We build industrial robots and sell them through dealers, who install and service them in welding shops and on palletising lines.
We need a floor-standing six-axis robot arm for heavy tools, run from our existing control cabinet.

1. Carry 150 kg, centred up to 200 mm beyond the tool face and 150 mm off its axis.
2. With the tool pointing straight down, work 2,000 mm from the base's centre, with the tool face anywhere from 200 to 1,500 mm above the floor. No dead sector all round.
3. Joint speeds from base to tool: 93, 93, 95, 150, 150 and 220 °/s.
4. Repeat a position within ±0.3 mm, and turn the tool at least 300° either way.
5. Tool face to ISO 9409-1-125 with M10 threads.
6. Fit our floor plate: eight M24 bolts on a 780 mm circle, 15° either side of the plate's four axes, and 20 mm pins on those axes on a 776 mm circle. The fixed base stays inside a 1,100 mm square.
7. At most 1,300 kg, lifted by crane in one piece.
8. The cabinet gives 400 V through three 16 A and three 8 A drives, 24 V for brakes, and reads positions by RS-422 every 125 µs.
9. Carry a 64 mm tool hose along the arm, with three air regulators.
10. Hold any pose without power. End stops on the first three joints must stop full load from full speed.
11. Dust, oil mist and splashes, three shifts a day.
12. A dealer changes a motor and re-zeros its joint on site, without a laser or measuring arm.
13. 1,000 a year, at a factory cost of €24,000 without the cabinet. We are a heavy machining and assembly shop. We can't grind gear teeth, and tooling for any one part is limited to €40,000.

The designer's answer:

**What the reach and the load ask of each joint**

1. **Two links of 1,000 mm.** The shoulder axis stands 410 mm out and 865 mm up, and the tool face is 210 mm from the wrist centre. With the face at 1,500 mm and pointing down, the wrist centre is 1,590 mm out and 845 mm up from the shoulder, or 1,801 mm away. Two 900 mm links would lie dead straight there and lose control of the radius. Two of 1,000 mm keep the elbow bent.

2. **Static loads, both links level and the wrist bent to put the load furthest out.** I take the payload as 1,500 N and estimate the link arm at 150 kg, the arm at 160 kg and the wrist at 60 kg.
   - A2: payload 1,500 × 2.44 = 3,700 N m, and 3,600 of own weight: 7,300 N m.
   - A3: 1,500 × 1.44 = 2,200 N m, and 700 of own weight: 2,900 N m.
   - A4 and A5: 1,500 × 0.44 = 660 N m, about 700 with the swivel's own weight.
   - A6: 1,500 × 0.15 = 225 N m.

**Keeping weight off the shoulder**

3. **A gas-and-oil cylinder helps A2.** Its reducer is rated at 4,900 N m, so 7,300 is too much. A counterweight at 0.5 m that removes 3,900 N m would weigh 800 kg and break the mass limit. A 56 mm bore with a 28 mm rod has 1,847 mm² of ring area. At 119 bar it pulls 22 kN on a 178 mm lever, which gives 3,900 N m and leaves A2 with 3,400. The cylinder is at dead centre with the link arm about upright, where little help is needed. A bursting disc opens at 200 bar, below the accumulator's 250.

4. **The wrist motors sit behind the elbow.** Three 12 kg motors in the wrist would add about 470 N m to A2 and leave it only 3 % in hand. Their cables would also have to twist with A4. From the rear, three shafts run one inside another to the wrist, which needs no wiring, so A4 and A6 can turn ±350°.

5. **Aluminium where it is lifted, iron where it isn't.** Link arm, arm, wrist body and swivel housing are A356-T6, since iron would weigh over two and a half times as much. Base and column are ductile iron, which costs less, and A2 never lifts them.

6. **A link arm on one side only.** The A2 and A3 reducers contain main bearings that take tilting, so a fork with a second bearing at each joint would add cost and bores to align. The hollow arm carries the cables.

**Six drives from two motor sizes**

7. **Cycloidal reducers with motor-side resolvers.** They combine a high ratio with a main bearing. One degree at an A1 motor moves the tool face 0.24 mm at full reach, so the resolvers are fine enough. Whether the joints can do without output encoders depends on the reducers' lost motion, which the supplier must state.

| Axis | Ratio | Motor, N m | Joint rated / needed, N m |
|---|---|---|---|
| A1 | 192 | 26 | 4,000 / no weight |
| A2 | 192 | 26 | 4,000 / 3,400 |
| A3 | 189 | 26 | 3,600 / 2,900 |
| A4 | 119 | 10 | 950 / 700 |
| A5 | 119 | 10 | 900 / 700 |
| A6 | 81 | 10 | 580 / 225 |

   A1 and A2 use the same type of reducer, and six motors come in two sizes, for the sake of cost and dealers' stock. The A2 brake holds 40 × 192 = 7,700 N m, only 5 % over the 7,300 with the cylinder empty. On estimated weights that may not hold a still arm, and it hardly stops a falling one, so the main motors need a stronger brake, sized for that stop; it may make them longer and heavier.

8. **Belts and bevel gears in the wrist.** One-to-one 8M belts bridge the 164 mm between motor centres and the 264 mm along the wrist's cheek. Bevel gears turn the corners. We can't grind their teeth, so they are bought ground and set with shims. An eccentric roller tightens each belt.

**Turning past a full circle, and stopping there**

9. **A loose ring makes the A1 stop.** A fixed stop can't allow 370° of travel. Here the column pushes a toothed ring through 61.2° before it meets lugs on the base, so the stop comes at 186.2°.

10. **Crush tubes take the crash.** Reusable buffers for this energy need more room. I estimate 3,100 J on A1, 2,500 on A2 and 1,140 on A3. The tubes absorb 77 kN × 50 mm = 3,850 J, 77 × 36 = 2,770 J and 45 × 27 = 1,215 J.

11. **The harness rolls inside the base.** Twelve cables share a 60 mm conduit that doubles back under the turntable, at a radius of about three diameters. Eight go on through the link arm, crossing A2 on its axis. A loop outside would sweep the floor plate. The tool hose runs outside in split clamps, from a tray with the regulators, so a dealer can change it alone.

**Making it**

- Large castings: sand moulds with cores. Permanent moulds for cored links a metre long would pass the tooling limit. The shapes need draft, 3 mm of machining stock and openings that support the cores, such as the link arm's 104 mm window.
- Shafts, pulleys and pins: turned, with seats and seal tracks ground.
- Rod eye and cylinder foot: drop-forged, as they carry the cylinder's pull.
- Sheet covers, panels and brackets: laser-cut and bent, with no dies of their own.
- Bought: motors, reducers, bevel gears, belts, bearings, seals, accumulator, crush tubes, connectors and clamps.

**Assembly and service**

1. Lay the ring on the base, bolt on the A1 reducer, tap the block that carries the A1 crush tubes onto its dowel bushes, and fit the cable shelf. Lower the column and screw it and the block from below.
2. Fit the A2 reducer, then the link arm, which is screwed on through the column's access holes.
3. Hang the arm on its A3 reducer.
4. Build the wrist on a bench and slide it into the barrel. The A4 shaft and A6 motor plug onto splines, and the A5 pulley is held by a nut, so nothing is pressed inside the arm.
5. Fit the wrist motors, then tension the arm's two belts through ports in the arm's rear face.
6. Pin in the cylinder; add harness, boxes, covers and hose. Then fill the gears with oil and charge the cylinder with the link arm upright.

Every motor unbolts from outside. The links it holds are propped first, since its brake leaves with it. A prop isn't enough for A2, which has to be held both ways: with the tool off, the cylinder's 3,900 N m can lift the 3,600 of own weight, and with the arm folded back it can lift the tool too. So the link arm is locked 5° back from upright, by a loose 30 mm pin of 42CrMo4, 170 mm long, that goes through an ear on the link arm into a lug of the column. There it holds at most 3,300 N m, 2,900 from A3 and about 400 from the lean, which is 11.5 kN on the pin. If a dead motor or a stuck brake keeps the link arm from getting there, the tool is taken off, a hoist takes the weight, and the cylinder's oil is let off through a charging valve. Nothing can lift the link arm then, so the hoist is enough. The new motor raises it upright for refilling, 3,600 N m against the joint's 4,000. The pin comes with the robot, but isn't in the model yet. A2 and A3 are drained first, because their input gears come out with the motors. At each joint a sprung pin drops into a notch at zero.

**Check against the brief**

1. Payload: met on static torque; castings and bearings under moving load are to be tested. The supplier must confirm the A1 bearing for at least 9,400 N m of static tilting.
2. Reach: met, 2,224 mm at the worst height; A1 turns ±185°.
3. Speeds: met on motor speed, one joint at a time, at no more than 3,000 rpm. With the whole wrist at full speed, coupling can ask A5 and A6 for up to 3,025 rpm, so the controller trims them by 1 %, a miss that stays open unless the motor's supplier clears 3,025 rpm.
4. Repeatability: to be tested. Tool rotation: met, ±350° without the hose.
5. Tool face: met, with eleven M10 threads and a 10 H7 pin hole.
6. Floor plate: met; the furthest connector is 461 mm from the centre, against 550, without the cabinet's plugs.
7. Mass: met by estimate, 1,140 kg. Three removable eyebolts lift the folded robot; I estimate 6.7 kN on the most loaded, an M20, which DIN 580 allows 8.4 kN with slings up to 45° from upright.
8. Cabinet: power met for the motors at steady load, 16 and 8 A as the drives give, but their 40 and 20 A peaks and the stronger brakes' current are still to be checked; the 16 A motors have cables good for 23 A. The board in the upper box that reads the resolvers must still prove its 125 µs answer.
9. Regulators: met. Hose: met as far as the elbow; the last length comes with the tool and runs through a ring on the flange. How far it lets A4 and A6 turn has to be worked out.
10. Holding: met on static torque with the cylinder charged, 7,700 N m against 3,400 on A2, the tightest joint. With it empty, missed: A2 has only 5 % in hand on estimated weights. The stronger brake's torque, heat, length and current have to be worked out with the motor's supplier. Stops: to be tested; A3 has only 7 % in hand, and the new brake's spinning mass will take some of it. The energies must be reworked with that mass and the motors' push until they are cut off, and any tube that falls short lengthened.
11. Environment: bearings, boxes and oil rooms are sealed; splash to be tested. Three shifts: not shown; the life of reducers, belts and cables and the motors' heat need a sum over a working cycle.
12. Service: met by layout; to be tried by a dealer.
13. Cost: not costed; quotes must settle it, and whether any part's patterns or dies pass €40,000. Shared motors and reducers, iron up to the shoulder, sand moulds and die-free sheet serve it.

Weak spots that stay open:
- The A5 buffers stop it only at teaching speed; above that it relies on software limits. What a faster hit does to the wrist must be calculated, and crush tubes fitted if it breaks.
- Crush tubes are renewed after a crash, and the castings checked for cracks.
- The conduit bends at R 130 over the elbow, 2.4 times its own diameter, though over eight times its thickest cable. The makers of both must confirm that for constant flexing.
- Heavy sections of the base, link arm and belt cover may hide small voids, so the first castings are X-rayed.

The model below still has the 40 N m brake, which holds up its release.

design.py (build123d, millimetres) builds the pieces and their assembly, and ends with product, the parts list, where each made piece names the folder of its shop programs. Its other words: bodies: what moves as one, the first standing still; joins: how the copies of a body hold; joints: a tree, each at 0 in the pose drawn; stops: copies that meet at the end of a range; loops: pins that close a linkage; couples: gears, screws, belts and cables; followers: pushed along until they touch; cables: drawn only; order: each copy with the way it comes from, and how far; show: about six seconds of the product at work; stands: false if it is held, hung or bolted down; mounted: what a wall, door or bench holds; pushed: stays until it is moved on; slings: cloth or cord fast to two bodies; yearly: how many are made in a year; spec: the ratings, loads, sizes and flows of such a product; drives: what moves each axis; tools: tool points with their payload. Part 1 of 5:

FILE: design.py
import math
from collections import namedtuple
from contextlib import contextmanager
from functools import cache

from build123d import *


def polar(radius, *angles):
    return [(radius * math.cos(math.radians(a)), radius * math.sin(math.radians(a))) for a in angles]


def ring(pitch_circle, count, first=0):
    return polar(pitch_circle / 2, *(first + 360 * k / count for k in range(count)))


def grid(xs, ys):
    return [(x, y) for x in xs for y in ys]


# ---- Axes and pose
A2_OUT, A2_HIGH, LINK_LENGTH, ARM_LENGTH, ARM_OFFSET, FLANGE_OUT = 410, 865, 1000, 1000, 45, 210
LEAN, PITCH, ROLL, BEND, TWIST = 38.5, 2, -8, 90, 13

# ---- Shop standards
STOCK, DRAFT, LEAD_IN, PILOT, PRESS, LIGHT_PRESS, SLIP = 3, 1.5, 0.5, 3, 0.02, 0.01, 0.04
CENTRE, STUD, SEAL_RING, EDGE_BREAK = [(0, 0)], 18, 1.5, 0.3
PLUG, PLUG_COLLAR = {10: (14, 8, 18), 16: (21, 12, 26)}, 3  # DIN 908: collar, thread length and spot face
LID_SHEET, PLATE_SHEET, TRAY_SHEET, ELBOW_SHEET, CLAMP_PLATE = 4, 6, 6, 12, 15
CIRCLIP = {68: 2.5, 72: 2.5}  # DIN 472: thickness by bore
NUT = {6: (10, 5.2), 8: (13, 6.8), 10: (16, 8.4)}  # ISO 4032: across flats, height
WASHER = {10: (20, 2), 12: (24, 2.5)}  # ISO 10673, 300 HV: diameter, thickness
FINE_PITCH = {10: 1, 16: 1.5, 20: 1.5, 22: 1.5, 35: 1.5}
THREAD_PITCH = {3: 0.5, 4: 0.7, 5: 0.8, 6: 1, 8: 1.25, 10: 1.5, 12: 1.75, 16: 2, 20: 2.5, 24: 3}
CLEARANCE = {3: 3.4, 4: 4.5, 5: 5.5, 6: 6.6, 8: 9, 10: 11, 12: 13.5, 16: 17.5}
SCREW_HEAD = {3: (5.5, 2.5), 4: (7, 3), 5: (8.5, 4), 6: (10, 5), 8: (13, 6), 10: (16, 8), 12: (18, 10), 16: (24, 14)}

# ---- Servomotors: z = 0 is the flange face, and the shaft points to +z
Motor = namedtuple("Motor", "square length cap cap_length pilot pitch_circle screw flange shaft shaft_length key")
MAIN_MOTOR = Motor(186, 200, 152, 70, 180, 215, 12, 14, 32, 58, 10)
WRIST_MOTOR = Motor(136, 200, 96, 14, 110, 145, 8, 12, 24, 50, 8)

# ---- Cycloidal reducers: z = 0 is the case's seat, and the output face lies at z = front
Reducer = namedtuple("Reducer", "flange_d flange pilot back neck front bore carrier case_screw case_holes out_screw out_holes through recess input_d")
Reducer.__hash__ = lambda g: g.flange_d
MAIN_ACCESS = [22.5 + 45 * k for k in range(8)]
MAIN_GEAR = Reducer(508, 25, 420, 83, 0, 32, 390, 350, 12, ring(460, 24, 7.5), 16, polar(155, *(a + s for a in MAIN_ACCESS for s in (-6, 6))), True, 0, 28)
A3_GEAR = Reducer(356, 22, 284, 30, 290, 115, 272, 250, 10, ring(330, 24, 7.5), 12, polar(112, *(a + 13 * k for a, n in ((-73, 3), (73, 3), (180, 4)) for k in range(-n, n + 1))), False, 0, 28)
A4_GEAR = Reducer(222, 23, 180, 30, 186, 55, 170, 157, 8, ring(204, 16, 11.25), 10, ring(140, 12, 15), True, 90, 66)
A5_GEAR = A4_GEAR._replace(flange_d=226, out_holes=ring(140, 16, 11.25), through=False, recess=60, input_d=34)
A6_GEAR = Reducer(170, 18, 136, 45, 0, 22, 126, 108, 6, ring(156, 12, 15), 10, ring(80, 8, 22.5), False, 50, 30)
RATIO = {"A1": 192, "A2": 192, "A3": 189, "A4": 119, "A5": 119, "A6": 81}

# ---- Zeroing: a probe pushes each cartridge's sprung pin onto the next link, where it drops into a notch at the axis's zero
SHORT_PIN, LONG_PIN, PIN_GAP, NOTCH_D = 23, 43, 1, 5
A1_GAUGE, A2_GAUGE, A3_GAUGE = polar(381, 149), polar(205, 180), polar(140.5, 202)

# ---- End stops, which lie this many degrees past each range
OVERRUN = 1.2
# A3 meets a one-shot buffer, whose tube stops it from full speed with full load
BUFFER_WIDE, BUFFER_THICK, BUFFER_LONG, BUFFER_FOOT, BUFFER_SCREWS = 80, 20, 50, 6, grid((-25, 25), (0,))
BUFFER_WALL, BUFFER_CAP, BUFFER_KN, BUFFER_STROKE = 2, 3, 45, 27
# A1 and A2 each meet a one-shot damper, which stops them from full speed with full load and reach; it begins to fold at 86 kN
DAMPER_D, DAMPER_WALL, DAMPER_NOSE, DAMPER_KN, DAMPER_LONG, DAMPER_STROKE = 30, 2.5, 14, 77, {"A1": 84, "A2": 64}, {"A1": 50, "A2": 36}
A1_RANGE, A2_RANGE, A3_RANGE, A5_RANGE = 185, (-93, 40), (-58, 210), 120

# ---- Base
FOOT_R, FOOT_HIGH, PAD_HIGH, BLOCK_HIGH, WALL_HIGH = 426, 22, 45, 92, 150
FLOOR_BOLTS = polar(390, *(90 * k + s for k in range(4) for s in (-15, 15)))
FLOOR_PINS, DRAIN_HOLES = ring(776, 4), ring(560, 8, 22.5)  # the drain holes hold the casting on the mill
DRUM_R, DRUM_LOW, DRUM_HIGH, DRUM_SHEET, DRUM_SPAN = 358, 110, 462, 3, 162
DRUM_SCREWS, DRUM_SCREW_HIGH = (12, 78, 102, 157), 130
A1_SEAT = 420
LOOP_R, LOOP_TOP_R, HARNESS_D, ANCHOR_HIGH, CEILING = 254, 304, 60, 63, 503
FEED, FEED_R, SADDLE_R, SADDLES = 190, 331, 345, (-105, -75)
BASE_ANCHOR, COLUMN_ANCHORS, EARTH_SCREW = 18, (90, 76, 30, -30), polar(298, 196)
SHELF_IN, SHELF_OUT, SHELF_ENDS, SHELF_SEAT, SHELF_SHEET, SHELF_POSTS = 274, 354, (-21, 81), 396, 3, (0, 15, 75)
DRAG_PLATE, DRAG_THICK, DRAG_PLAY, DRAG_BORE, DRAG_LUG_R, DRAG_R, DRAG_TOOTH_R = 25, 24, 1, 360, 195, 213, 254
DRAG_SEAT = A1_SEAT - MAIN_GEAR.flange - DRAG_PLAY - DRAG_THICK
DRAG_LUG, DRAG_TOOTH, DOG_SPAN = 6, 5, 50  # half angles
DOG_R, DOG_IN, DOG_OUT, DOG_THICK, DAMPER_DROP, BUSH_D, BUSH_LONG, BUSH_ROOM = 234, 215, 265, 38, 18, 20, 24, 0.5
DRAG_TRAVEL = A1_RANGE + OVERRUN - 180 + DOG_SPAN + DRAG_TOOTH
GAUGE_POST_SEAT, A1_GAUGE_SEAT = 90, 485
BASE_TOP = A1_SEAT - MAIN_GEAR.front
PANEL_OUT, PANEL_HALF, PANEL_SHEET, PANEL_SCREWS = 352, 140, 4, grid((-50, 50), (121, 139))
BOX_WIDE, BOX_HIGH, BOX_DEEP, BOX_LEVELS = 230, 140, 70, (232, 382)
BOX_SCREWS, LID_SCREWS, BOARD_SCREWS = grid((-84, 84), (-36, 36)), grid((-104, 104), (-59, 59)), grid((-62, 50), (-38, 38))
RESOLVER_SOCKETS, DATA_SOCKET = grid((22, 36), (-22, 0, 22)), (-56, 0)
BOARD_EDGE, BOARD_THICK, BOARD_LEVEL, BOX_FLOOR, BOX_OUTLET, OUTLET_D = (-68, -44, 56, 44), 1.6, 18, 7, (79, 0), 50
GASKET, LID_SEAT, CUT_OUT = 2, BOX_DEEP + 1.6, {"16B": 82, "24B": 109}
POWER_CABLES, SIGNAL_CABLES, EARTH_D, ENTRY_HOLES = (15, 15, 15, 12, 12, 12), (7,) * 6, 5, polar(15.5, 180, 60, -60, 120, -120, 0)

# ---- Column: x forward, y up, z toward the link arm
TABLE_R, TABLE_LOW, TABLE_TOP, DECK_R, DECK_TOP, A1_MOTOR_SEAT = 425, 470, 491, 350, 526, 582
SHOULDER_R, A2_SEAT, SHOULDER_BACK, A2_MOTOR_SEAT, SHOULDER_WEB = 284, 130, -130, -110, 20
LUG_R, LUG_FACE, LUG_ANGLES = SHOULDER_R + 4, 128, (-32, 52, 142)
SHOULDER_LUGS, SIDE_BOSSES, SIDE_FACE = polar(LUG_R, *LUG_ANGLES), [(112, 776), (-52, 580)], -158
STOP_PIN_D, STOP_PIN_SUNK, STOP_PIN_PROUD = 30, 58, 36
# For a change of A2's motor, a loose pin goes through an ear on the link arm into the middle lug, with the link arm 5 degrees back from upright
LOCK_EAR = polar(LUG_R, LUG_ANGLES[1] - 90 - 5)
ACCESS_D = 62
PIVOT, PIVOT_SEAT, TOWER_FACE, BALANCER_PLANE = (-335, 810), 36, 200, 245
FITTING_SCREWS = grid((-378, -292), (560, 660))
TOOLING_HOLES = polar(400, 25, 45, 65, 125, 145, *range(215, 336, 20))  # hold the casting on the mill
TRAY_SEAT, TRAY_SCREWS = 494, grid((-130, -50, 20), (378,))
HARNESS_HOLE, GROMMET_D, SLOT_D, SLOT_SCREWS = (185, 238), 44, 58, grid((-78,), (-16, 16))
# Threads for three DIN 580 eyebolts, which lift the folded robot and are taken out for work: M20 in the shoulder's crown, two M16 in the tower's top.
# Its centre of gravity lies between them; they take 6.7, 3.4 and 1.7 kN
CROWN, TOWER_TOP, TOWER_EYES = A2_HIGH + SHOULDER_R + 1, PIVOT[1] + 60, (-125, 170)

# ---- Link arm: x from A2 to A3, z as on the column
LINK_SEAT, LINK_BACK, LINK_PARTING, LINK_FACE, LINK_WALL = A2_SEAT + MAIN_GEAR.front, 168, 195, 402, 14
HUB_R, HUB_RIM, HEAD_R, HEAD_FACE, A2_CLOCK, BOSS_FACE = 188, 202, 150, 280, 6.5, 406
CRANK, CRANK_FACE, PIN_D, PIN_COLLAR, PIN_SCREWS = (-15, 185), 305, 40, 48, ring(62, 6)
PIN_END = LINK_SEAT + 2  # the crank's inner cheek carries the pin over its whole depth
NECK_STATIONS, NECK_BLEND, HEAD_RIM = (740, 850, 980), 300, 290
SKIRT_END, SKIRT_BLEND = 910, 25  # where the flanks end beside the A3 reducer
WINDOW_AT, WINDOW, WINDOW_COVER = 538, 104, 128
BOSSES_AT, CLAMP_SCREWS = 328, grid((-40, 40), (-29, 29))
LINK_BOSSES = [(BOSSES_AT + x, y) for x, y in CLAMP_SCREWS]
BACK_BOSSES, BACK_PADS = grid((770,), (-112, 112)), [(400, -100), (420, 80), (600, 70)]
A2_STOP_HIGH, STOP_RIB, STOP_WALL, A3_LUG_FACE = 149, (-17, 62), 20, 147
OIL_HOLES, LINK_DRAINS = [(-55, 0), (55, 0)], grid((WINDOW_AT - 40, WINDOW_AT + 40), (-40, 40))

# ---- Arm: x from A3 toward the wrist
A3_SEAT, ARM_REAR, ARM_NOSE, A4_SEAT = 125, -195, 485, 617
HEAD_SEAT = A3_SEAT + A3_GEAR.front
MOTOR_STEP, BEARING_WALL = 164, -60
BARREL_SCREWS, BARREL_PILOT = ring(146, 12, 15), 110
HAND_HOLE, HAND_HOLE_D = (375, ARM_OFFSET), 90
ARM_COVER_FACE, ARM_COVER_SCREWS = 134, [(-112, 185), (-112, 228), (142, 156)]
LOAD_FACE, LOAD_HOLES = 114, grid((394,), (52, 90))
STOP_R, STOP_HIGH, STOP_FACES, TOP_PAD_HOLES = 240, 155, ((-3, -1), (31, 1)), grid((-18, 18), (-28, 28))
HORN_HOLES = grid((0,), (-40, 40))
GEAR_FLOOR = 68
HOIST_HOLES = grid((-160, -134), (-212, 322)) + [(318, 200)]  # plain holes that hold the casting on the mill

# ---- Wrist: origin where A4, A5 and A6 meet
WRIST_ROOT = A4_SEAT + A4_GEAR.front - ARM_LENGTH
CROSS_AT, CROTCH, CHEEK_FACE, BELT_FACE, CAP_FACE = -264, -170, 190, -160, 100
A5_SEAT, A6_SEAT, SWIVEL_R, SWIVEL_NOSE = 85, 150, 93, 186
CHEEK_SEAT = A5_SEAT + A5_GEAR.front
CARTRIDGE_IN, CARTRIDGE_OUT, CARTRIDGE_D, TRUNNION_D = 55, 113, 66, 100
CARTRIDGE_SCREWS, CENTRE_SCREWS = ring(83, 6), ring(94, 4, 45)
BELT_CHEEK = [(-327, 0), (-324, -77, 58), (85, -88, 82), (88, 0), (85, 88, 82), (-324, 77, 58)]
BELT_COVER_SCREWS = [(x, s * y) for x, y in ((-295, 56), (-200, 68), (-100, 73), (0, 77), (66, 39)) for s in (-1, 1)]
GAUGE_FACE, GAUGE_AT, GAUGE_SCREWS, JACKING_HOLES = 96, 175, grid((0,), (-20, 20)), polar(107, 90, 135, 180, 225, 270)
A5_BUFFER, A5_BUFFER_AT, FLANGE_HUB = (40, 15), 123, 120
FLANGE_HOLES, INSERT_D, INSERT_SCREWS = ring(125, 12), 105, ring(60, 2, 90)  # ISO 9409-1-125-M10

# ---- Wrist drive
PULLEY_TEETH, PULLEY_D, PULLEY_LONG, BELT_WIDE, BELT_BACK = 32, 80.1, 30, 20, 2.6
GROOVE_D, GROOVE_DEEP, GROOVE_FLARE, GROOVE_TIP = 5.4, 3.6, 7, 0.9  # ISO 13050 H8M
BEVEL_MODULE, BEVEL_ADDENDUM, BEVEL_DEDENDUM, BEVEL_BACKLASH, SHIM = 3, 2.4, 3, 0.3, 0.5
ECCENTRIC, ROLLER_D, ROLLER_SEAT, TENSIONER_AT = 4, 72, 6.5, {MOTOR_STEP: (82, 44.5), -CROSS_AT: (104, 17.5)}  # by the belt's centre distance
# Between the motors each belt has two ports: one for the keys, in line with its eccentric, and one before its free span, which is plucked there to measure the tension
BELT_PORTS = grid(*((-size, size) for size in TENSIONER_AT[MOTOR_STEP][::-1]))
ECCENTRIC_LONG, ECCENTRIC_FLOOR, ECCENTRIC_KEY = 29.5, 13, 14
A4_SPLINE, A6_SPLINE, SPLINE_ANGLE, STEADY_AT = (1, 50), (0.8, 18), 25, 285  # module and teeth
A5_BEVEL, A6_BEVEL = (32, 16), (20, 11)  # teeth, face width
BEVEL_BACK, BEVEL_HUB, A4_BORE, A5_BORE = 39, 68, 42, 27
KEYS = {17: (5, 5, 3, 12), 24: (8, 7, 4, 28), 30: (6, 4, 2.5, 14), 32: (10, 8, 5, 40), 35: (6, 4, 2.5, 14), 50: (6, 4, 2.5, 14)}  # DIN 6885: width, height, depth and length

# ---- Counterbalance: x from the rear pivot toward the crank pin
CYLINDER_D, CYLINDER_BORE, ROD_D, EYE_BORE, EYE_WIDE, EYE_RING = 70, 56, 28, 68, 42, 38
GLAND_D, WIPER_D, WIPER_LONG = 36, 33, 4
FOLD_TIPS, FOLD_ROOT, CUFF_LONG, CUFF_WALL = (50, *[55] * 4, *range(53, 37, -3)), 28, 11, 2
FOOT_END, HEAD_START, HEAD_END, ROD_REACH, PISTON_LONG, ACCUMULATOR_UP = 80, 345, 405, 483, 36, 130
TIE_RODS, GLAND_END, BELLOWS_START = grid((-34, 34), (-30, 30)), HEAD_END + 20, HEAD_END + 2

# ---- Hose package
HOSE_D, CONDUIT_D, CLAMP_HIGH, CLAMP_STUD = 64, 54, 75, (0, 28)
COLLAR_R, COLLAR_THICK, HOLDER_TUBE, HOLDER_REACH, HOLDER_END = 105, 12, 28, 268, 353


# ---- Features. Each works on the part in hand; a work plane's z points out of the metal.


def on_x(x, way=1, y=0, z=0):
    return Plane((x, y, z), x_dir=(0, 0, -way), z_dir=(way, 0, 0))


def on_y(y, way=1, x=0, z=0):
    return Plane((x, y, z), x_dir=(1, 0, 0), z_dir=(0, way, 0))


def on_z(z, way=1, x=0, y=0):
    return Plane((x, y, z), x_dir=(1, 0, 0), z_dir=(0, 0, way))


def spigot(d):
    """An h6 pilot, for an H7 bore."""
    return d - (0.02 if d < 200 else 0.03)


def easy(d):
    """A pilot that centres no gear mesh."""
    return d - (0.1 if d < 200 else 0.2)


def tight(d):
    """An M6 bore, P6 in small hubs, that grips its shaft or bearing."""
    return d - (LIGHT_PRESS if d > 20 else PRESS)


def journal(d):
    """A k5 seat, js5 on small shafts."""
    return d + LIGHT_PRESS * (d > 17)


def flipped(points):
    return [(x, -y) for x, y in points]


def turned_by(points, angle):
    return [polar(math.hypot(x, y), math.degrees(math.atan2(y, x)) + angle)[0] for x, y in points]


def outline(corners):
    """A sketch through corners (x, y) or (x, y, radius)."""
    with BuildSketch() as sketch:
        Polygon(*[c[:2] for c in corners], align=None)
        for x, y, radius in (c for c in corners if len(c) == 3 and c[2]):
            fillet(sketch.vertices().sort_by_distance((x, y, 0))[0], radius)
    return sketch.sketch


def oblong(x0, y0, x1, y1, radius=0):
    return outline([(x0, y0, radius), (x1, y0, radius), (x1, y1, radius), (x0, y1, radius)])


def square(wide, high, radius=0):
    return oblong(-wide / 2, -high / 2, wide / 2, high / 2, radius)


def discs(d, at=CENTRE):
    with BuildSketch() as sketch:
        with Locations(*at):
            Circle(d / 2)
    return sketch.sketch


def hexagon(across_flats):
    return outline(ring(across_flats / math.cos(math.pi / 6), 6))


def lever(x0, r0, x1, r1):
    """Two circles on the x axis, joined by their tangents."""
    angle = math.degrees(math.acos((r0 - r1) / (x1 - x0)))
    (a, b), (c, d) = polar(r0, angle)[0], polar(r1, angle)[0]
    with BuildSketch() as sketch:
        with BuildLine():
            ThreePointArc((x0 + a, b), (x0 - r0, 0), (x0 + a, -b))
            Line((x0 + a, -b), (x1 + c, -d))
            ThreePointArc((x1 + c, -d), (x1 + r1, 0), (x1 + c, d))
            Line((x1 + c, d), (x0 + a, b))
        make_face()
    return sketch.sketch


def wrapped(*circles):
    """The outline of a belt round circles (x, y, radius), listed anticlockwise; a negative radius bears on its back."""
    pairs = list(zip(circles, circles[1:] + circles[:1]))
    normals = [math.degrees(math.atan2(b[1] - a[1], b[0] - a[0]) - math.acos((a[2] - b[2]) / math.dist(a[:2], b[:2]))) for a, b in pairs]
    rim = lambda c, angle: Vector(c[:2]) + Vector(polar(c[2], angle)[0])
    with BuildSketch() as sketch:
        with BuildLine():
            for (a, b), before, after in zip(pairs, normals[-1:] + normals, normals):
                ThreePointArc(rim(a, before), rim(a, before + (after - before) % math.copysign(360, a[2]) / 2), rim(a, after))
                Line(rim(a, after), rim(b, after))
        make_face()
    return sketch.sketch


def pad(plane, sketch, height, draft=0, mode=Mode.ADD):
    faces = (plane * sketch).faces()
    add([Solid.extrude_taper(f, plane.z_dir * height, draft) if draft else Solid.extrude(f, plane.z_dir * height) for f in faces], mode=mode)


def cut(plane, sketch, height, draft=0):
    pad(plane, sketch, height, draft, Mode.SUBTRACT)


def round_body(plane, profile):
    """A profile of (radius, z) revolved about the plane's z."""
    section = Plane(plane.origin, x_dir=plane.x_dir, z_dir=-plane.y_dir) * outline(profile)
    return Solid.revolve(section.faces()[0], 360, Axis(plane.origin, plane.z_dir))


def revolved(profile, plane=Plane.XY, mode=Mode.ADD):
    add(round_body(plane, profile), mode=mode)


def bosses(plane, d, height, at=CENTRE, draft=3, edge=0):
    tip = d / 2 - height * math.tan(math.radians(draft))
    profile = [(0, 0), (d / 2, 0), (tip, height, edge), (0, height)]
    add([round_body(plane.shift_origin(plane.from_local_coords(p)), profile) for p in at])


def lofted(sections, ruled=False):
    return Solid.make_loft([(plane * sketch).faces()[0].outer_wire() for plane, sketch in sections], ruled)


open_castings = []


@contextmanager
def casting(mould):
    """The raw casting or forging, its outer body less the cores. Its faces, bores and holes are cut together at the end."""
    outer, cores = mould
    add(outer.cut(*cores) if cores else outer)
    open_castings.append([])
    yield
    add(open_castings.pop(), mode=Mode.SUBTRACT)


def sunk(plane, at, profile):
    tool = round_body(Plane.XY, profile)
    cuts = [plane.location * Pos(*p) * tool for p in at]
    if open_castings:
        open_castings[-1] += cuts
    else:
        add(cuts, mode=Mode.SUBTRACT)


def faced(plane, size, at=CENTRE, hole=0, stock=STOCK + 1):
    """A machined face: a disc round a cast hole, or a rectangle (wide, high)."""
    if isinstance(size, tuple):
        cut(plane, Pos(*at[0]) * square(*size), stock)
    else:
        sunk(plane, at, [(hole / 2, 0), (size / 2, 0), (size / 2, stock), (hole / 2, stock)])


def pocketed(plane, size):
    """A square seat between walls."""
    cut(plane, square(size, size, 10), STOCK + 1)


def bored(plane, d, depth, at=CENTRE, cored=0, lead=LEAD_IN):
    """An H7 seat with its lead-in, or without one a milled recess."""
    mouth = [(d / 2 + lead, 0), (d / 2, -lead)] if lead else [(d / 2, 0)]
    sunk(plane, at, [(0, 0), *mouth, (d / 2, -depth), (0, -depth)])


def circlip_groove(plane, bore):
    """DIN 472, next to the bearing's face."""
    sunk(plane, CENTRE, [(0, 0), (bore / 2 + 1.5, 0), (bore / 2 + 1.5, CIRCLIP[bore] + 0.15), (0, CIRCLIP[bore] + 0.15)])


def drilled(plane, d, depth, at=CENTRE, ream=False, point=0.18):
    sunk(plane, at, [(0, 0), (d / 2, 0), (d / 2, -depth), (0, -depth - point * d)])


def gauge_notch(plane, at=CENTRE):
    """A 90 degree cone over a pilot hole."""
    sunk(plane, at, [(0, 0), (NOTCH_D / 2, 0), (1, 1 - NOTCH_D / 2), (1, -3), (0, -3.6)])


def pitch_of(size, fine=False):
    return (FINE_PITCH if fine else THREAD_PITCH)[size]


def tapped(plane, size, depth, at=CENTRE, through=False, fine=False):
    """A thread, with three pitches of drilled hole under it."""
    core, deep = round(size - pitch_of(size, fine), 1) / 2, depth + 3 * pitch_of(size, fine)
    below = [(0, -depth)] if through else [(core, -depth), (core, -deep), (0, -deep - 0.36 * core)]
    sunk(plane, at, [(0, 0), (size / 2, 0), (size / 2, -depth), *below])


def both_ways(sketch, near, far, edge=0, draft=DRAFT):
    """Two drafted blocks that meet on the parting, z = 0."""
    halves = [Solid.extrude_taper(sketch.faces()[0], (0, 0, high), draft) for high in (near, far)]
    if edge:
        halves = [half.fillet(edge, half.faces().sort_by(Axis.Z)[-1].edges()) for half in halves]
    return [halves[0], halves[1].mirror(Plane.XY)]


def ridged(shape, along, pull):
    """The shape with both its ends along an axis drafted away from the parting"""
    box, reach = shape.bounding_box(), 500
    low, high, lean = box.min.dot(along.direction) + 0.1, box.max.dot(along.direction) - 0.1, reach / 50
    gable = outline([(low, 0), (low + lean, -reach), (high - lean, -reach), (high, 0), (high - lean, reach), (low + lean, reach)])
    plane = Plane((0, 0, 0), x_dir=along.direction, z_dir=along.direction.cross(pull.direction))
    return (shape & Solid.extrude((plane.offset(-reach) * gable).faces()[0], plane.z_dir * 2 * reach)).solids()[0]


def contoured(plane, sketch, depth, cutter=20):
    """A milled outside edge."""
    box = sketch.bounding_box()
    cut(plane, oblong(box.min.X - 60, box.min.Y - 60, box.max.X + 60, box.max.Y + 60) - sketch, -depth)


def steps(start, *lengths):
    """A turned contour of (diameter, z) from lengths (diameter, to z)."""
    return [point for (d, end), begin in zip(lengths, [start, *(z for _, z in lengths)]) for point in ((d, begin), (d, end))]


def broken(contour, side):
    """The contour with a lead-in on each square outside corner; side is 1 outside and -1 in a bore."""
    points = [(contour[0][0] - 9 * side, contour[0][1]), *contour, (contour[-1][0] - 9 * side, contour[-1][1])]
    out = []
    for (d0, z0), (d, z), (d1, z1) in zip(points, points[1:], points[2:]):
        rises, falls = z0 == z and d1 == d and side * (d - d0) > 1.5, z1 == z and d0 == d and side * (d - d1) > 1.5
        edge = d - 2 * side * LEAD_IN
        out += [(d, z)] if not d else [(edge, z), (d, z + LEAD_IN)] if rises else [(d, z - LEAD_IN), (edge, z)] if falls else [(d, z)]
    return out


def turned(outer, inner=None):
    bore = broken(inner, -1) if inner else [(0, outer[0][1]), (0, outer[-1][1])]
    revolved([(d / 2, z) for d, z in dict.fromkeys(broken(outer, 1) + bore[::-1])])


def grooved(d, start, end, rim=0):
    """rim: the diameter at which both its edges are broken."""
    flank = [(d / 2, 0), (rim / 2 - LEAD_IN, 0), (rim / 2 + LEAD_IN, 2 * LEAD_IN)] if rim else [(d / 2, 0), (d / 2 + 30, 0)]
    revolved([(r, start - out) for r, out in flank] + [(r, end + out) for r, out in flank[::-1]], mode=Mode.SUBTRACT)


def threaded(size, tip, shoulder, fine=False):
    """An outside thread, with its relief at the shoulder."""
    pitch = pitch_of(size, fine)
    grooved(size - 1.6 * pitch, *sorted((shoulder, shoulder + math.copysign(2 * pitch, tip - shoulder))))


def keyseat(plane, wide, long, depth):
    with BuildSketch() as slot:
        SlotOverall(long, wide)
    cut(plane.offset(1), slot.sketch, -depth - 1)


def keyseats(d, *places):
    wide, _, depth, long = KEYS[d]
    for z in places:
        keyseat(on_x(d / 2, 1, 0, z), wide, long, depth)


def keyway(d, start, end):
    wide, high, depth, _ = KEYS[d]
    cut(on_z(start), oblong(0, -wide / 2, d / 2 + high - depth + 0.3, wide / 2), end - start)


def spline_outline(module, teeth, hub=False):
    """The corners of an involute spline; a hub's has 0.02 of play on the flanks and clears tips and roots."""
    pitch, pressure, involute = module * teeth / 2, math.radians(SPLINE_ANGLE), lambda angle: math.tan(angle) - angle
    radii = [pitch + module * up for up in ((-1, 0, 1.1) if hub else (-1.25, 0, 1.01))]
    half = lambda r: math.degrees((math.pi * module / 2 + 0.02 * hub) / (2 * pitch) + involute(pressure) - involute(math.acos(min(1, pitch * math.cos(pressure) / r))))
    return [polar(r, 360 * k / teeth + side * half(r))[0] for k in range(teeth) for side in (-1, 1) for r in radii[::-side]]


def splined(size, start, end):
    cut(on_z(start), discs(size[0] * (size[1] + 4)) - outline(spline_outline(*size)), end - start)


def splined_hub(size, start, end):
    cut(on_z(start), outline(spline_outline(*size, True)), end - start)


def sector(radius, middle, half):
    return discs(2 * radius) & outline([(0, 0), *polar(2 * radius, middle - half, middle, middle + half)])


def buffer_seat(angle, radius, side, z, back=0):
    """The seat of a buffer that looks round the axis toward that side, set back from the radial line at the angle."""
    return Plane(Rot(0, 0, angle) * on_y(-side * back, side, radius, z).location)


def milled_seat(seat, way, high=BUFFER_THICK, span=(-46, 46)):
    """A buffer's seat, faced from that side."""
    plane = on_z(seat.origin.Z + way * high / 2, way)
    ends = [plane.to_local_coords(seat.from_local_coords((x, 0, 10))) for x in span]
    side_milled(plane, *((p.X, p.Y) for p in ends), high + 0.5)


def spot_faced(plane, d, stock, at=CENTRE):
    sunk(plane, at, [(0, 0), (d / 2, 0), (d / 2, stock), (0, stock)])


def oil_port(plane, depth, stock):
    """DIN 3852-1 M16 x 1.5, with the flat seat of the plug's sealing ring."""
    spot_faced(plane, PLUG[16][2], stock)
    tapped(plane, 16, depth, through=True, fine=True)


def hexagon_socket(plane, across_flats, depth):
    cut(plane, hexagon(across_flats), -depth)


def block(x0, y0, x1, y1, thick):
    pad(on_z(-thick / 2), oblong(x0, y0, x1, y1), thick)


def flat(sketch, thick):
    pad(Plane.XY, sketch, thick)


def pierced(plane, sketch, thick):
    cut(plane.offset(1), sketch, -thick - 2)


def legs(path, thick):
    """For each leg of a folded strip: its plane, where its flat starts and ends, and the bend after it."""
    spots = [Vector(x, 0, z) for x, z, *_ in path]
    ways = [(b - a).normalized() for a, b in zip(spots, spots[1:])]
    bends = [0, *(math.degrees(math.atan2(a.X * b.Z - a.Z * b.X, a.dot(b))) for a, b in zip(ways, ways[1:])), 0]
    setback = [(2.5 if a > 0 else 1.5) * thick * math.tan(math.radians(abs(a)) / 2) for a in bends]
    return [(Plane(a, x_dir=way, z_dir=(-way.Z, 0, way.X)), setback[k], (b - a).length - setback[k + 1], bends[k + 1]) for k, (a, b, way) in enumerate(zip(spots, spots[1:], ways))]


def folded(path, thick):
    """Sheet whose underside runs through corners (x, z, from y, to y), bent to a radius of 1.5 thicknesses."""
    for (plane, start, end, bend), a, b in zip(legs(path, thick), path, path[1:]):
        first, last = 6 * (a is path[0]), 6 * (b is path[-1])
        pad(plane, outline([(start, a[2], first), (end, b[2], last), (end, b[3], last), (start, a[3], first)]), thick)
        if bend:
            edge = Face(Wire.make_polygon([plane.from_local_coords((end, y, z)) for y, z in ((b[2], 0), (b[3], 0), (b[3], thick), (b[2], thick))]))
            add(Solid.revolve(edge, abs(bend), Axis(plane.from_local_coords((end, 0, (2.5 if bend > 0 else -1.5) * thick)), (0, -math.copysign(1, bend), 0))))


def lip(start, end, angle, long, thick):
    """An edge of a flat sheet, which lies to its left, bent down to a radius of 1.5 thicknesses."""
    along, root = Vector(end) - Vector(start), Vector(*start, -1.5 * thick)
    edge = Face(Wire.make_polygon([(*start, 0), (*end, 0), (*end, thick), (*start, thick)]))
    axis = Axis(root, along)
    add([Solid.revolve(edge, angle, axis), Solid.extrude(edge, along.normalized().cross(Vector(0, 0, long))).rotate(axis, angle)])


def rolled(radius, thick, span, high):
    add(Solid.revolve((Plane.XZ * oblong(radius, 0, radius + thick, high)).faces()[0], span, Axis.Z))


# ---- Base frame


@cache
def base_mould():
    floor = on_z(FOOT_HIGH - 4)
    with BuildPart() as quarter:
        pad(floor, outline([(*polar(345, -23)[0], 4), (409, -138, 10), (409, 138, 10), (*polar(345, 23)[0], 4), (352, 0)]), PAD_HIGH - floor.origin.Z, 3)
        pad(floor, (discs(2 * DRUM_R + 13) - discs(2 * DRUM_R - 52)) & outline([(0, 0), *polar(500, -25, 25)]), WALL_HIGH - floor.origin.Z, 1.2)
        for side in (-1, 1):
            pad(floor, outline([(*p, 12) for p in (polar(305, 21 * side) + polar(394, 22 * side) + polar(404, 36 * side) + polar(305, 36 * side))[::side]]), BLOCK_HIGH - floor.origin.Z, 3)
    with BuildPart() as pockets:
        for side in (-1, 1):
            pad(on_z(-5), outline([(*p, 12) for p in (polar(320, 24 * side) + polar(380, 24 * side) + polar(386, 33.5 * side) + polar(320, 33 * side))[::side]]), BLOCK_HIGH - 15, 3)
        pad(on_z(-5), (discs(2 * 373) - discs(2 * 340)) & outline([(0, 0), *polar(500, -19, 19)]), 36, 3)
        pad(on_z(-5), outline([(*p, 14) for p in polar(240, 32) + polar(295, 37.5) + polar(352, 37.5) + polar(352, 52.5) + polar(295, 52.5) + polar(240, 58)]), 35, 3)
    with BuildPart() as outer:
        pad(on_z(-STOCK), outline([(*polar(r, 90 * k + a)[0], 40) for k in range(4) for r, a in ((FOOT_R + 12, -19), (FOOT_R + 12, 19), (FOOT_R - 10, 45))]), FOOT_HIGH + STOCK, 3)
        revolved([(0, 10), (232, 10), (230, FOOT_HIGH + 1), (196, FOOT_HIGH + 3, 16), (187, BASE_TOP + PILOT + STOCK), (0, BASE_TOP + PILOT + STOCK)])
        for angle in (90, 270):  # ribs that end as the drag ring's lugs
            pad(floor, Rot(0, 0, angle) * oblong(160, -31, DRAG_LUG_R + 10, 31, 12), BASE_TOP + PILOT + STOCK - floor.origin.Z - 0.5, 1.1)
        with PolarLocations(0, 4):
            add(quarter.part)
            pad(on_z(-5), outline([(*p, 14) for p in polar(240, 32) + polar(293, 38) + polar(352, 38.5) + polar(352, 51.5) + polar(293, 52) + polar(240, 58)]), 30, -2, Mode.SUBTRACT)
    with BuildPart() as core:
        revolved([(0, -50), (392, -50), (396, -STOCK), (181, -STOCK), (171, 345, 14), (132, 348, 6), (130, BASE_TOP + 50), (0, BASE_TOP + 50)])
        bosses(on_z(-5), 44, 11, DRAIN_HOLES, 10, 3)
        with PolarLocations(0, 4):
            add(pockets.part)
    return outer.part, [core.part]


def radial(radius, angle, z):
    return Plane((*polar(radius, angle)[0], z), x_dir=(*polar(1, angle + 90)[0], 0), z_dir=(*polar(1, angle)[0], 0))


def lugged(bore, lug_r, half, radius):
    """A round seat with two lugs, rounded at their roots."""
    with BuildSketch() as sketch:
        add([discs(bore), sector(lug_r, 90, half), sector(lug_r, 270, half)])
        fillet([sketch.vertices().sort_by_distance((*p, 0))[0] for p in polar(bore / 2, *(a + s * half for a in (90, 270) for s in (-1, 1)))], radius)
    return sketch.sketch


def make_base():
    with BuildPart() as part, casting(base_mould()):
        faced(on_z(0, -1), 2 * FOOT_R + 30, hole=330)
        faced(on_z(BASE_TOP + PILOT), 408, hole=250)
        contoured(on_z(BASE_TOP + PILOT), lugged(DRAG_BORE, DRAG_LUG_R, DRAG_LUG, 7), BASE_TOP + PILOT - DRAG_SEAT, cutter=12)
        bored(on_z(BASE_TOP + PILOT), MAIN_GEAR.carrier, PILOT, cored=258)
        tapped(on_z(BASE_TOP), MAIN_GEAR.out_screw, 29, MAIN_GEAR.out_holes)
        contoured(on_z(WALL_HIGH + 1), discs(2 * DRUM_R) & oblong(-PANEL_OUT, -400, 400, 400), WALL_HIGH + 1 - DRUM_LOW)
        faced(on_z(PAD_HIGH - 5), 44, FLOOR_BOLTS, stock=6)
        drilled(on_z(PAD_HIGH), 25, PAD_HIGH + 5, FLOOR_BOLTS)  # for M24 floor bolts
        drilled(on_z(PAD_HIGH), 20, PAD_HIGH + 5, FLOOR_PINS, ream=True)
        drilled(on_z(FOOT_HIGH), 6.6, FOOT_HIGH + 5, DRAIN_HOLES)
        tapped(on_z(FOOT_HIGH), 10, FOOT_HIGH + 1, polar(LOOP_R, BASE_ANCHOR), through=True)
        tapped(on_z(WALL_HIGH), 10, 16, polar(SADDLE_R, *SHELF_POSTS))
        tapped(on_z(WALL_HIGH), 6, 12, polar(SADDLE_R, *SADDLES))
        faced(on_z(GAUGE_POST_SEAT), 36, A1_GAUGE)
        tapped(on_z(GAUGE_POST_SEAT), 12, 19, A1_GAUGE, through=True)
        tapped(on_z(FOOT_HIGH), 8, FOOT_HIGH + 1, EARTH_SCREW, through=True)
        for angle in DRUM_SCREWS:
            for side in (-1, 1):
                tapped(radial(DRUM_R, side * angle, DRUM_SCREW_HIGH), 6, 12)
        tapped(radial(PANEL_OUT, 180, 0), 8, 24, PANEL_SCREWS, through=True)
    return part.part


def make_drag_ring():
    """Ground on both sides, it lies free between a ledge of the base's core and the reducer's flange.
    The column's dog takes its tooth along until its slots end at the lugs, so that A1 stops after more than a turn; its webs hold 89 kN on the tooth"""
    with BuildPart() as part:
        flat(discs(2 * DRAG_R) + sector(DRAG_TOOTH_R, 180, DRAG_TOOTH), DRAG_THICK)
        pierced(on_z(DRAG_THICK), lugged(DRAG_BORE + 1.4, DRAG_LUG_R + 0.7, DRAG_LUG + DRAG_TRAVEL, 7.5), DRAG_THICK)
    return part.part


DOG_SEATS = [buffer_seat(side * DOG_SPAN, DOG_R, side, DAMPER_DROP, DAMPER_LONG["A1"]) for side in (1, -1)]
DOG_SCREWS = [MAIN_GEAR.case_holes[k] for k in range(-2, 2)]


def make_stop_dog():
    """Hangs on four of the A1 reducer's screws and carries a damper at each end. A dowel bush round each screw keys it to the flange; the worst takes 61 kN of its 79.
    One bush is tight in the dog and locates it. The other three have room for the flange's pitch errors, and bear once the first has sprung"""
    (a, b), (c, d) = [[(p.X, p.Y) for p in (seat.from_local_coords((x, 0)) for x in (-60, 60))] for seat in DOG_SEATS]
    plan = (discs(2 * DOG_OUT) - discs(2 * DOG_IN)) & outline([c, d, (2 * DOG_OUT, 0), b, a])
    box = plan.bounding_box()
    with BuildPart() as part:
        flat(oblong(box.min.X - 1, box.min.Y - 1, box.max.X + 1, box.max.Y + 1), DOG_THICK)
        contoured(on_z(0, -1), plan, DOG_THICK + 1)
        bored(on_z(0, -1), BUSH_D, BUSH_LONG / 2 + 0.5, flipped(DOG_SCREWS[1:2]))
        bored(on_z(0, -1), BUSH_D + BUSH_ROOM, BUSH_LONG / 2 + 0.5, flipped(DOG_SCREWS[:1] + DOG_SCREWS[2:]))
        drilled(on_z(DOG_THICK), CLEARANCE[12], DOG_THICK - 10, DOG_SCREWS)
        for seat in DOG_SEATS:
            tapped(seat, 8, 10)
    return part.part


SHELF_EDGES = [polar(SHELF_IN, angle) + polar(SHELF_OUT, angle) for angle in SHELF_ENDS]


def make_glide_shelf():
    """Carries the upper run of the A1 loop where its rolling bend never comes. Both ends are turned down"""
    first, last = SHELF_ENDS
    with BuildPart() as part:
        flat(sector(SHELF_OUT, (first + last) / 2, (last - first) / 2) - discs(2 * SHELF_IN), SHELF_SHEET)
        for edge in (SHELF_EDGES[0], SHELF_EDGES[1][::-1]):
            lip(*edge, 40, 24, SHELF_SHEET)
        pierced(on_z(SHELF_SHEET), discs(CLEARANCE[6], polar(SADDLE_R, *SHELF_POSTS)), SHELF_SHEET)
    return part.part


@cache
def make_shelf_post():
    top = SHELF_SEAT - WALL_HIGH
    with BuildPart() as part:
        turned(steps(-14, (10, 0), (20, top)))
        threaded(10, -14, 0)
        tapped(on_z(top), 6, 12)
        drilled(on_x(10, 1, 0, 90), 6, 21)  # for a tommy bar
    return part.part


def make_gauge_post():
    """Stands at the rear, beside the drum, and carries the notch of A1"""
    top = A1_GAUGE_SEAT - SHORT_PIN - PIN_GAP - GAUGE_POST_SEAT
    with BuildPart() as part:
        turned(steps(-16, (12, 0), (28, top)))
        threaded(12, -16, 0)
        drilled(on_x(14, 1, 0, 90), 8, 29)  # for a tommy bar
        gauge_notch(on_z(top))
    return part.part


# ---- Rotating column


@cache
def column_mould():
    a1, a2, back = on_y(0), on_z(0, 1, A2_OUT, A2_HIGH), on_z(SHOULDER_BACK - 1, 1, A2_OUT, A2_HIGH)
    with BuildPart() as shoulder:
        revolved([(0, SHOULDER_BACK), (SHOULDER_R - 16, SHOULDER_BACK, 5), (SHOULDER_R - 4, -65, 400), (SHOULDER_R, 0), (SHOULDER_R - 4, 70, 400), (SHOULDER_R - 16, 145, 4), (0, 145)], a2)
        bosses(a2, 54, LUG_FACE, SHOULDER_LUGS, DRAFT, 7)
        add(both_ways(oblong(A2_OUT - 26, A2_HIGH + 255, A2_OUT + 26, A2_HIGH + SHOULDER_R + 3, 6), 30, 124, draft=3))
        for wall in ([(110, 520), (150, 520), (150, 830), (110, 830)], [(255, 500), (280, 500), (280, 650), (255, 650)],
                     [(375, 474), (414, 474, 6), (452, 556, 80), (600, 672), (560, 680), (420, 580, 60)]):
            add(both_ways(outline(wall), 126, 124, draft=1.2))
        add(both_ways(outline([(130, 480), (400, 480), (450, 600), (130, 820)]), 10, 10))
        bay = [(*p, 14) for p in polar(122, -19.5) + polar(253, -21)] + [(*polar(262, 0)[0], 200)] + [(*p, 14) for p in polar(253, 21) + polar(122, 19.5)]
        pocket = Solid.extrude_taper(outline(bay).faces()[0], (0, 0, -SHOULDER_BACK), 2)
        add([back.location * Rot(0, 0, angle) * pocket for angle in MAIN_ACCESS], mode=Mode.SUBTRACT)
        revolved([(0, -1), (246, -1), (244, 6), (135, 32), (0, 32)], back, Mode.SUBTRACT)
        pad(on_z(-95, -1, A2_OUT, A2_HIGH), outline([(*p, 8) for p in ring(244, 8)]), -A2_MOTOR_SEAT - 95 + STOCK, DRAFT)
    with BuildPart() as tower:
        add(both_ways(outline([(-395, 474), (-275, 474), (-281, PIVOT[1] + 54, 52), (-389, PIVOT[1] + 54, 52)]), TOWER_FACE + STOCK, 156, draft=1.1))
        add(both_ways(outline([(-300, 500), (140, 500), (140, 680), (-30, 590, 150), (-300, 630)]), 150, 1)[0])
        add(both_ways(outline([(-300, 500), (140, 500), (140, 826), (-30, 675, 110), (-190, 690, 90), (-300, 830)]), 1, 150)[1])
        add(both_ways(oblong(PIVOT[0] - 25, PIVOT[1] + 34, PIVOT[0] + 25, TOWER_TOP + 6, 5), TOWER_FACE - 2, 154, draft=1.1))
        for way, reach in ((1, TOWER_FACE + 5), (-1, 158)):
            cut(on_z(way * reach, -way, PIVOT[0], 645), square(64, 220, 20), reach - 10, DRAFT)
        bosses(on_z(-140, -1), 44, -SIDE_FACE - 140, flipped(SIDE_BOSSES), 5, 3)
        pad(on_z(-140, -1), outline(flipped([(10, 670), (-2, 656), (122, 548), (134, 562)])[::-1]), 26, 3)
        pad(on_z(-140, -1, *SIDE_BOSSES[1]), oblong(-9, -92, 9, 0), 16, 5)
    with BuildPart() as outer:
        for radius, top in ((TABLE_R, TABLE_TOP), (DECK_R, DECK_TOP)):
            add(ridged(round_body(a1, [(0, TABLE_LOW - 12), (radius, TABLE_LOW - 12), (radius - 2, top), (0, top)]), Axis.Y, Axis.Z))
        revolved([(0, A1_SEAT - 8), (272, A1_SEAT - 8), (272, 515), (205, 564, 60), (100, A1_MOTOR_SEAT + 8), (0, A1_MOTOR_SEAT + 8)], a1)
        add([both_ways(oblong(x - 26, TABLE_LOW - 10, x + 26, TRAY_SEAT + 11, 10), z + 16, 1, draft=1.1)[0] for x, z in TRAY_SCREWS])
        add(tower.part)
        add(shoulder.part)
    with BuildPart() as well:
        underside = [(0, 350), (470, 350), (470, 440), (432, TABLE_LOW), (335, TABLE_LOW, 6), (334, CEILING, 8), (266, CEILING, 8), (258, A1_SEAT - STOCK), (207, A1_SEAT - STOCK),
                     (207, 450), (242, 454, 10), (242, 508, 20), (196, 542, 30), (86, 550), (86, 640), (0, 640)]
        add(ridged(round_body(a1, underside), Axis.Y, Axis.Z))
        add(both_ways(oblong(PIVOT[0] - 35, TABLE_LOW - 30, PIVOT[0] + 40, CEILING + 6, 12), 176, 130, 6))  # hollows the tower's foot
        plan = outline([(-266, 0), (-262, -130, 50), (128, -130, 16), (131, 0), (128, 130, 16), (-262, 130, 50)])
        shaft = ridged(Solid.extrude((on_y(400) * plan).faces()[0], (0, 530, 0)), Axis.Y, Axis.Z)
        add(shaft - round_body(a1, [(0, 380), (340, 380), (340, DECK_TOP), (254, DECK_TOP), (204, 562, 60), (112, A1_MOTOR_SEAT + STOCK), (0, A1_MOTOR_SEAT + STOCK)]))
    gear_room = round_body(a2, [(0, -190), (82, -190), (86, -60), (86, SHOULDER_WEB, 10), (259, SHOULDER_WEB, 12), (256, 94, 12), (207, 98), (207, A2_SEAT + STOCK), (252, A2_SEAT + STOCK), (249, 210), (0, 210)])
    pivot = round_body(on_z(0, 1, *PIVOT), [(0, -220), (26, -220), (28, -140), (28, 105), (16, 118), (16, TOWER_FACE), (14, 265), (0, 265)])
    return outer.part, [well.part, gear_room, pivot]

def make_column():
    under, near, far = on_y(A1_SEAT, -1), on_z(A2_SEAT, 1, A2_OUT, A2_HIGH), on_z(A2_MOTOR_SEAT, -1, A2_OUT, A2_HIGH)
    with BuildPart() as part, casting(column_mould()):
        faced(under, 530, hole=400)
        faced(near, MAIN_GEAR.flange_d + 3, hole=400, stock=16)
        for seat in (under, near):
            bored(seat, MAIN_GEAR.pilot, 35, cored=414)
            tapped(seat, MAIN_GEAR.case_screw, 20, MAIN_GEAR.case_holes)
        pocketed(on_y(A1_MOTOR_SEAT), MAIN_MOTOR.square + 4)
        faced(far, 250, hole=160)
        for seat in (on_y(A1_MOTOR_SEAT), far):
            bored(seat, MAIN_MOTOR.pilot, 6, cored=168)
            tapped(seat, MAIN_MOTOR.screw, 20, ring(MAIN_MOTOR.pitch_circle, 4, 45))
        bored(near.offset(SHOULDER_WEB - A2_SEAT), ACCESS_D, SHOULDER_WEB + 2, polar(155, *MAIN_ACCESS))
        faced(on_z(TOWER_FACE), (130, 335), [(PIVOT[0], 702)])
        bored(on_z(TOWER_FACE), PIVOT_SEAT, 88, [PIVOT], cored=30)
        bored(on_z(-156, -1, *PIVOT), ACCESS_D, 10, cored=54)
        tapped(on_z(TOWER_FACE), 8, 14, FITTING_SCREWS)
        faced(on_y(TRAY_SEAT), 56, flipped(TRAY_SCREWS), stock=8)
        tapped(on_y(TRAY_SEAT), 8, 14, flipped(TRAY_SCREWS))
        faced(SLOT, 84, [(-64, 0)], stock=9)
        faced(SLOT, SLOT_D + 12, stock=9)
        bored(SLOT, SLOT_D, 17, lead=0)
        tapped(SLOT, 6, 16, SLOT_SCREWS, through=True)
        faced(GROMMET, 56, stock=9)
        bored(GROMMET, GROMMET_D, 17, lead=0)
        drilled(on_y(TABLE_LOW, -1), 6.6, 24, TOOLING_HOLES)
        tapped(on_y(CEILING, -1), 10, 24, flipped(polar(LOOP_TOP_R, *COLUMN_ANCHORS)), through=True)
        for port in OIL_PORTS:
            oil_port(port, 22, 11)
        pocketed(TABLE_GAUGE, 40)
        tapped(TABLE_GAUGE, 8, 17, through=True)
        bored(near.offset(LUG_FACE - A2_SEAT), STOP_PIN_D, STOP_PIN_SUNK, SHOULDER_LUGS)  # the middle one is for A2's lock pin, or a stop that shortens the range
        tapped(on_z(SIDE_FACE, -1), 12, 16, flipped(SIDE_BOSSES))
        tapped(on_y(CROWN, 1, A2_OUT, -108), 6, 10, grid((-14, 14), (0,)))
        faced(on_y(CROWN, 1, A2_OUT), 70)
        tapped(on_y(CROWN, 1, A2_OUT), 20, 31)
        faced(on_y(TOWER_TOP, 1, PIVOT[0], 22), (54, 356), stock=7)
        for z, depth, through in zip(TOWER_EYES, (35, 28), (True, False)):
            tapped(on_y(TOWER_TOP, 1, PIVOT[0], z), 16, depth, through=through)
    return part.part


SLOT = Plane((HARNESS_HOLE[0], DECK_TOP - 8, HARNESS_HOLE[1]), x_dir=(HARNESS_HOLE[1], 0, -HARNESS_HOLE[0]), z_dir=(0, 1, 0))
GROMMET = on_y(DECK_TOP - 8, 1, *flipped([HARNESS_HOLE])[0])
OIL_PORTS = [on_y(563, 1, -170, z) for z in (-50, 50)] + [on_z(1, -1, A2_OUT + x, A2_HIGH + y) for x, y in polar(228, -67.5, 67.5)]  # A1's filler and vent, A2's drain and filler
TABLE_GAUGE = on_y(A1_GAUGE_SEAT, 1, *flipped(A1_GAUGE)[0])


@cache
def make_stop_pin():
    """Stands in a lug of the shoulder, in the way of a damper on the link arm's back"""
    with BuildPart() as part:
        turned(steps(-STOP_PIN_SUNK, (STOP_PIN_D + 2 * PRESS, STOP_PIN_PROUD)))
        drilled(on_z(STOP_PIN_PROUD), 8.5, STOP_PIN_PROUD + STOP_PIN_SUNK + 1)  # lets the air out
        tapped(on_z(STOP_PIN_PROUD), 10, 16)  # for a puller
    return part.part


# ---- Link arm


def link_outline(hub, head, wall=0):
    return lever(0, hub - wall, LINK_LENGTH, head - wall)


def neck_outline(*halves):
    """The flanks flow into the head's rim."""
    side = list(zip(NECK_STATIONS, halves, (0, NECK_BLEND, 0)))
    return outline([(x, -y, r) for x, y, r in side] + side[::-1])


# Where the shoulder's pins and the arm's buffers come to lie when A2 and A3 have overrun
A2_STOPS = [buffer_seat(lug - 90 - limit + side * OVERRUN, LUG_R, -side, A2_STOP_HIGH, DAMPER_LONG["A2"] + STOP_PIN_D / 2) for lug, limit, side in zip(LUG_ANGLES[::2], A2_RANGE, (1, -1))]
A3_LUGS = [Pos(LINK_LENGTH, 0) * Rot(0, 0, angle - 90 + limit + side * OVERRUN) * Pos(STOP_R, side * (BUFFER_LONG + 16)) for (angle, side), limit in zip(STOP_FACES, A3_RANGE)]
HUB_GAUGE, HEAD_GAUGE = on_z(A2_SEAT + MAIN_GEAR.flange + PIN_GAP + LONG_PIN, 1, *A2_GAUGE[0]), on_z(HEAD_FACE, 1, LINK_LENGTH + A3_GAUGE[0][0], A3_GAUGE[0][1])


@cache
def link_mould():
    flank = ((LINK_PARTING, HUB_R, 116), (300, 174, 101), (LINK_FACE, 140, 62))  # level, half width at A2 and at A3
    waist = ((LINK_PARTING, 133, 127, 150), (HEAD_RIM, 120, 116, 142), (360, 96, 88, 80))  # level, half widths at the neck's stations
    head, crank = on_z(0, 1, LINK_LENGTH), on_z(0, 1, *CRANK)
    with BuildPart() as neck:
        add(lofted([(on_z(z), neck_outline(*halves)) for z, *halves in waist], True))
        pad(on_z(LINK_PARTING, -1), neck_outline(*waist[0][1:]), LINK_PARTING - LINK_BACK - 1, 3)
        fillet(neck.faces().sort_by(Axis.Z)[0].edges(), 24)
    with BuildPart() as outer:
        add(lofted([(on_z(z), link_outline(hub, top)) for z, hub, top in flank]))
        fillet(outer.faces().sort_by(Axis.Z)[-1].edges(), 30)
        pad(on_z(LINK_PARTING, -1), link_outline(*flank[0][1:]), LINK_PARTING - LINK_BACK, 3)
        fillet(outer.faces().sort_by(Axis.Z)[0].edges(), 24)
        cut(on_y(250, -1), outline([(2, 420), (-8, 330, 150), (-150, HUB_RIM, 60), (-250, HUB_RIM), (-250, 420)]), 500)
        cut(on_z(420, -1), outline([(-250, -250), (4, -250), (4, 44), (-250, 44)]), 420 - HUB_RIM, DRAFT)
        revolved([(0, HUB_RIM - 4), (140, HUB_RIM - 4), (130, 262, 36), (0, 280)])
        bosses(on_z(LINK_PARTING - 2, -1), 2 * HUB_R - 4, LINK_PARTING - 2 - LINK_SEAT + PILOT + STOCK)
        revolved([(0, LINK_BACK + 2), (HEAD_R + 1, LINK_BACK + 2), (HEAD_R + 2, LINK_PARTING), (HEAD_R - 1, HEAD_RIM, 5), (0, HEAD_RIM)], head)
        add(neck.part)
        revolved([(0, HEAD_FACE + STOCK), (131, HEAD_FACE + STOCK), (135, HEAD_RIM), (150, HEAD_RIM), (206, LINK_FACE + 5), (0, LINK_FACE + 5)], head, Mode.SUBTRACT)
        revolved([(0, HEAD_FACE - 10), (80, HEAD_FACE - 10, 4), (84, HEAD_FACE + 5), (0, HEAD_FACE + 5)], head, Mode.SUBTRACT)
        revolved([(0, LINK_SEAT - PILOT - 2), (54.5, LINK_SEAT - PILOT - 2), (56, LINK_PARTING), (52, CRANK_FACE + STOCK, 8), (0, CRANK_FACE + STOCK)], crank)
        bosses(on_z(LINK_FACE - 2), 28, BOSS_FACE + STOCK - LINK_FACE + 2, LINK_BOSSES, 15)
        bosses(on_z(LINK_PARTING - 2, -1), 38, LINK_PARTING - LINK_BACK - 1, BACK_BOSSES, edge=4)
        rib = [seat.from_local_coords((x, 0, 2.5)) for seat, way in zip(A2_STOPS, (1, -1)) for x in STOP_RIB[::way]]
        add(Pos(0, 0, LINK_BACK + 2) * both_ways(outline([(p.X, p.Y, 3) for p in rib]), 1, LINK_BACK + 2 - A2_STOP_HIGH + DAMPER_D / 2)[1])
        for place in A3_LUGS:
            add(Pos(0, 0, LINK_BACK + 2) * both_ways(place * square(BUFFER_WIDE + 2, 32, 3), 1, LINK_BACK + 2 - A3_LUG_FACE)[1])
        add([Pos(0, 0, LINK_PARTING) * half for half in both_ways(lever(A2_GAUGE[0][0], 16, -172, 24), 6, 20, draft=3)])
        add([Pos(LOCK_EAR[0][0], 0, LINK_PARTING) * Rot(0, 0, 90) * half for half in both_ways(lever(LOCK_EAR[0][1], 30, -150, 40), 6, 25, draft=3)])
        pad(on_z(LINK_FACE - 1, 1, WINDOW_AT), square(WINDOW_COVER + 18, WINDOW_COVER + 18, 23) - square(WINDOW_COVER + 2, WINDOW_COVER + 2, 15), 4, 15)
        bosses(on_z(LINK_BACK + 1, -1), 34, 5, BACK_PADS, 20)
    with BuildPart() as core:
        add(lofted([(on_z(z), link_outline(hub, top, LINK_WALL)) for z, hub, top in ((LINK_BACK + LINK_WALL, HUB_R - 1, 115), flank[1], (LINK_FACE - LINK_WALL, 144, 67))]))
        fillet(core.faces().sort_by(Axis.Z)[-1].edges(), 18)
        revolved([(0, 150), (205, 150), (200, HUB_RIM - 0.5, 8), (138.5, HUB_RIM - 0.5), (129.5, 261.5, 36), (0, 279.5)], mode=Mode.SUBTRACT)
        revolved([(0, 150), (174, 150), (166, HEAD_FACE + STOCK - 0.5, 10), (82, HEAD_FACE + STOCK - 0.5), (82, HEAD_FACE - 11), (0, HEAD_FACE - 11)], head, Mode.SUBTRACT)
        revolved([(0, 150), (54, 150), (50, CRANK_FACE + STOCK - 0.5, 8), (0, CRANK_FACE + STOCK - 0.5)], crank, Mode.SUBTRACT)
        cut(on_z(378), oblong(265, -52, 391, 52, 20), 20)
        cut(on_z(LINK_BACK + LINK_WALL - 1), oblong(215, -138, 440, 70, 40), STOP_WALL - LINK_WALL + 1, 60)  # a thicker wall behind the dampers' rib
        thicker = [(on_z(z), outline([(0, y), (100, y - 7, 100), (200, y + 6), (200, 200), (0, 200)])) for z, y in ((LINK_BACK + LINK_WALL - 1, 158), (310, 143), (380, 142))]
        add(lofted(thicker, True), mode=Mode.SUBTRACT)  # a thicker wall carries the crank's outer cheek
        pad(on_z(BALANCER_PLANE - 24), oblong(-76, 130, 75, 246, 20), 48, DRAFT)
        cut(crank.offset(BALANCER_PLANE - 24), discs(PIN_COLLAR - 1), 1 + STOCK, 3)  # a boss for the crank's spacer
        pad(on_z(370, 1, WINDOW_AT), square(WINDOW, WINDOW, 10), 80, DRAFT)
        revolved([(0, 120), (15, 120), (17, LINK_PARTING), (16, BALANCER_PLANE), (0, BALANCER_PLANE)], crank)
    underside = round_body(head, [(0, 120), (HEAD_R + 3, 120), (HEAD_R + 6, LINK_PARTING), (HEAD_R + 4, HEAD_SEAT - PILOT), (90, HEAD_SEAT - PILOT), (86, HEAD_SEAT + 8), (0, HEAD_SEAT + 8)])
    skirt = outline([(SKIRT_END + 4, 120), (LINK_LENGTH, 120), (LINK_LENGTH, HEAD_SEAT - PILOT), (SKIRT_END, HEAD_SEAT - PILOT, SKIRT_BLEND)])
    underside += Solid.extrude((on_y(170, -1) * skirt).faces()[0], (0, -340, 0))
    dome = round_body(Plane.XY, [(0, 110), (126, 110), (128, LINK_SEAT - PILOT - STOCK), (116, 248, 28), (0, 264)])
    return outer.part, [core.part, underside, dome]
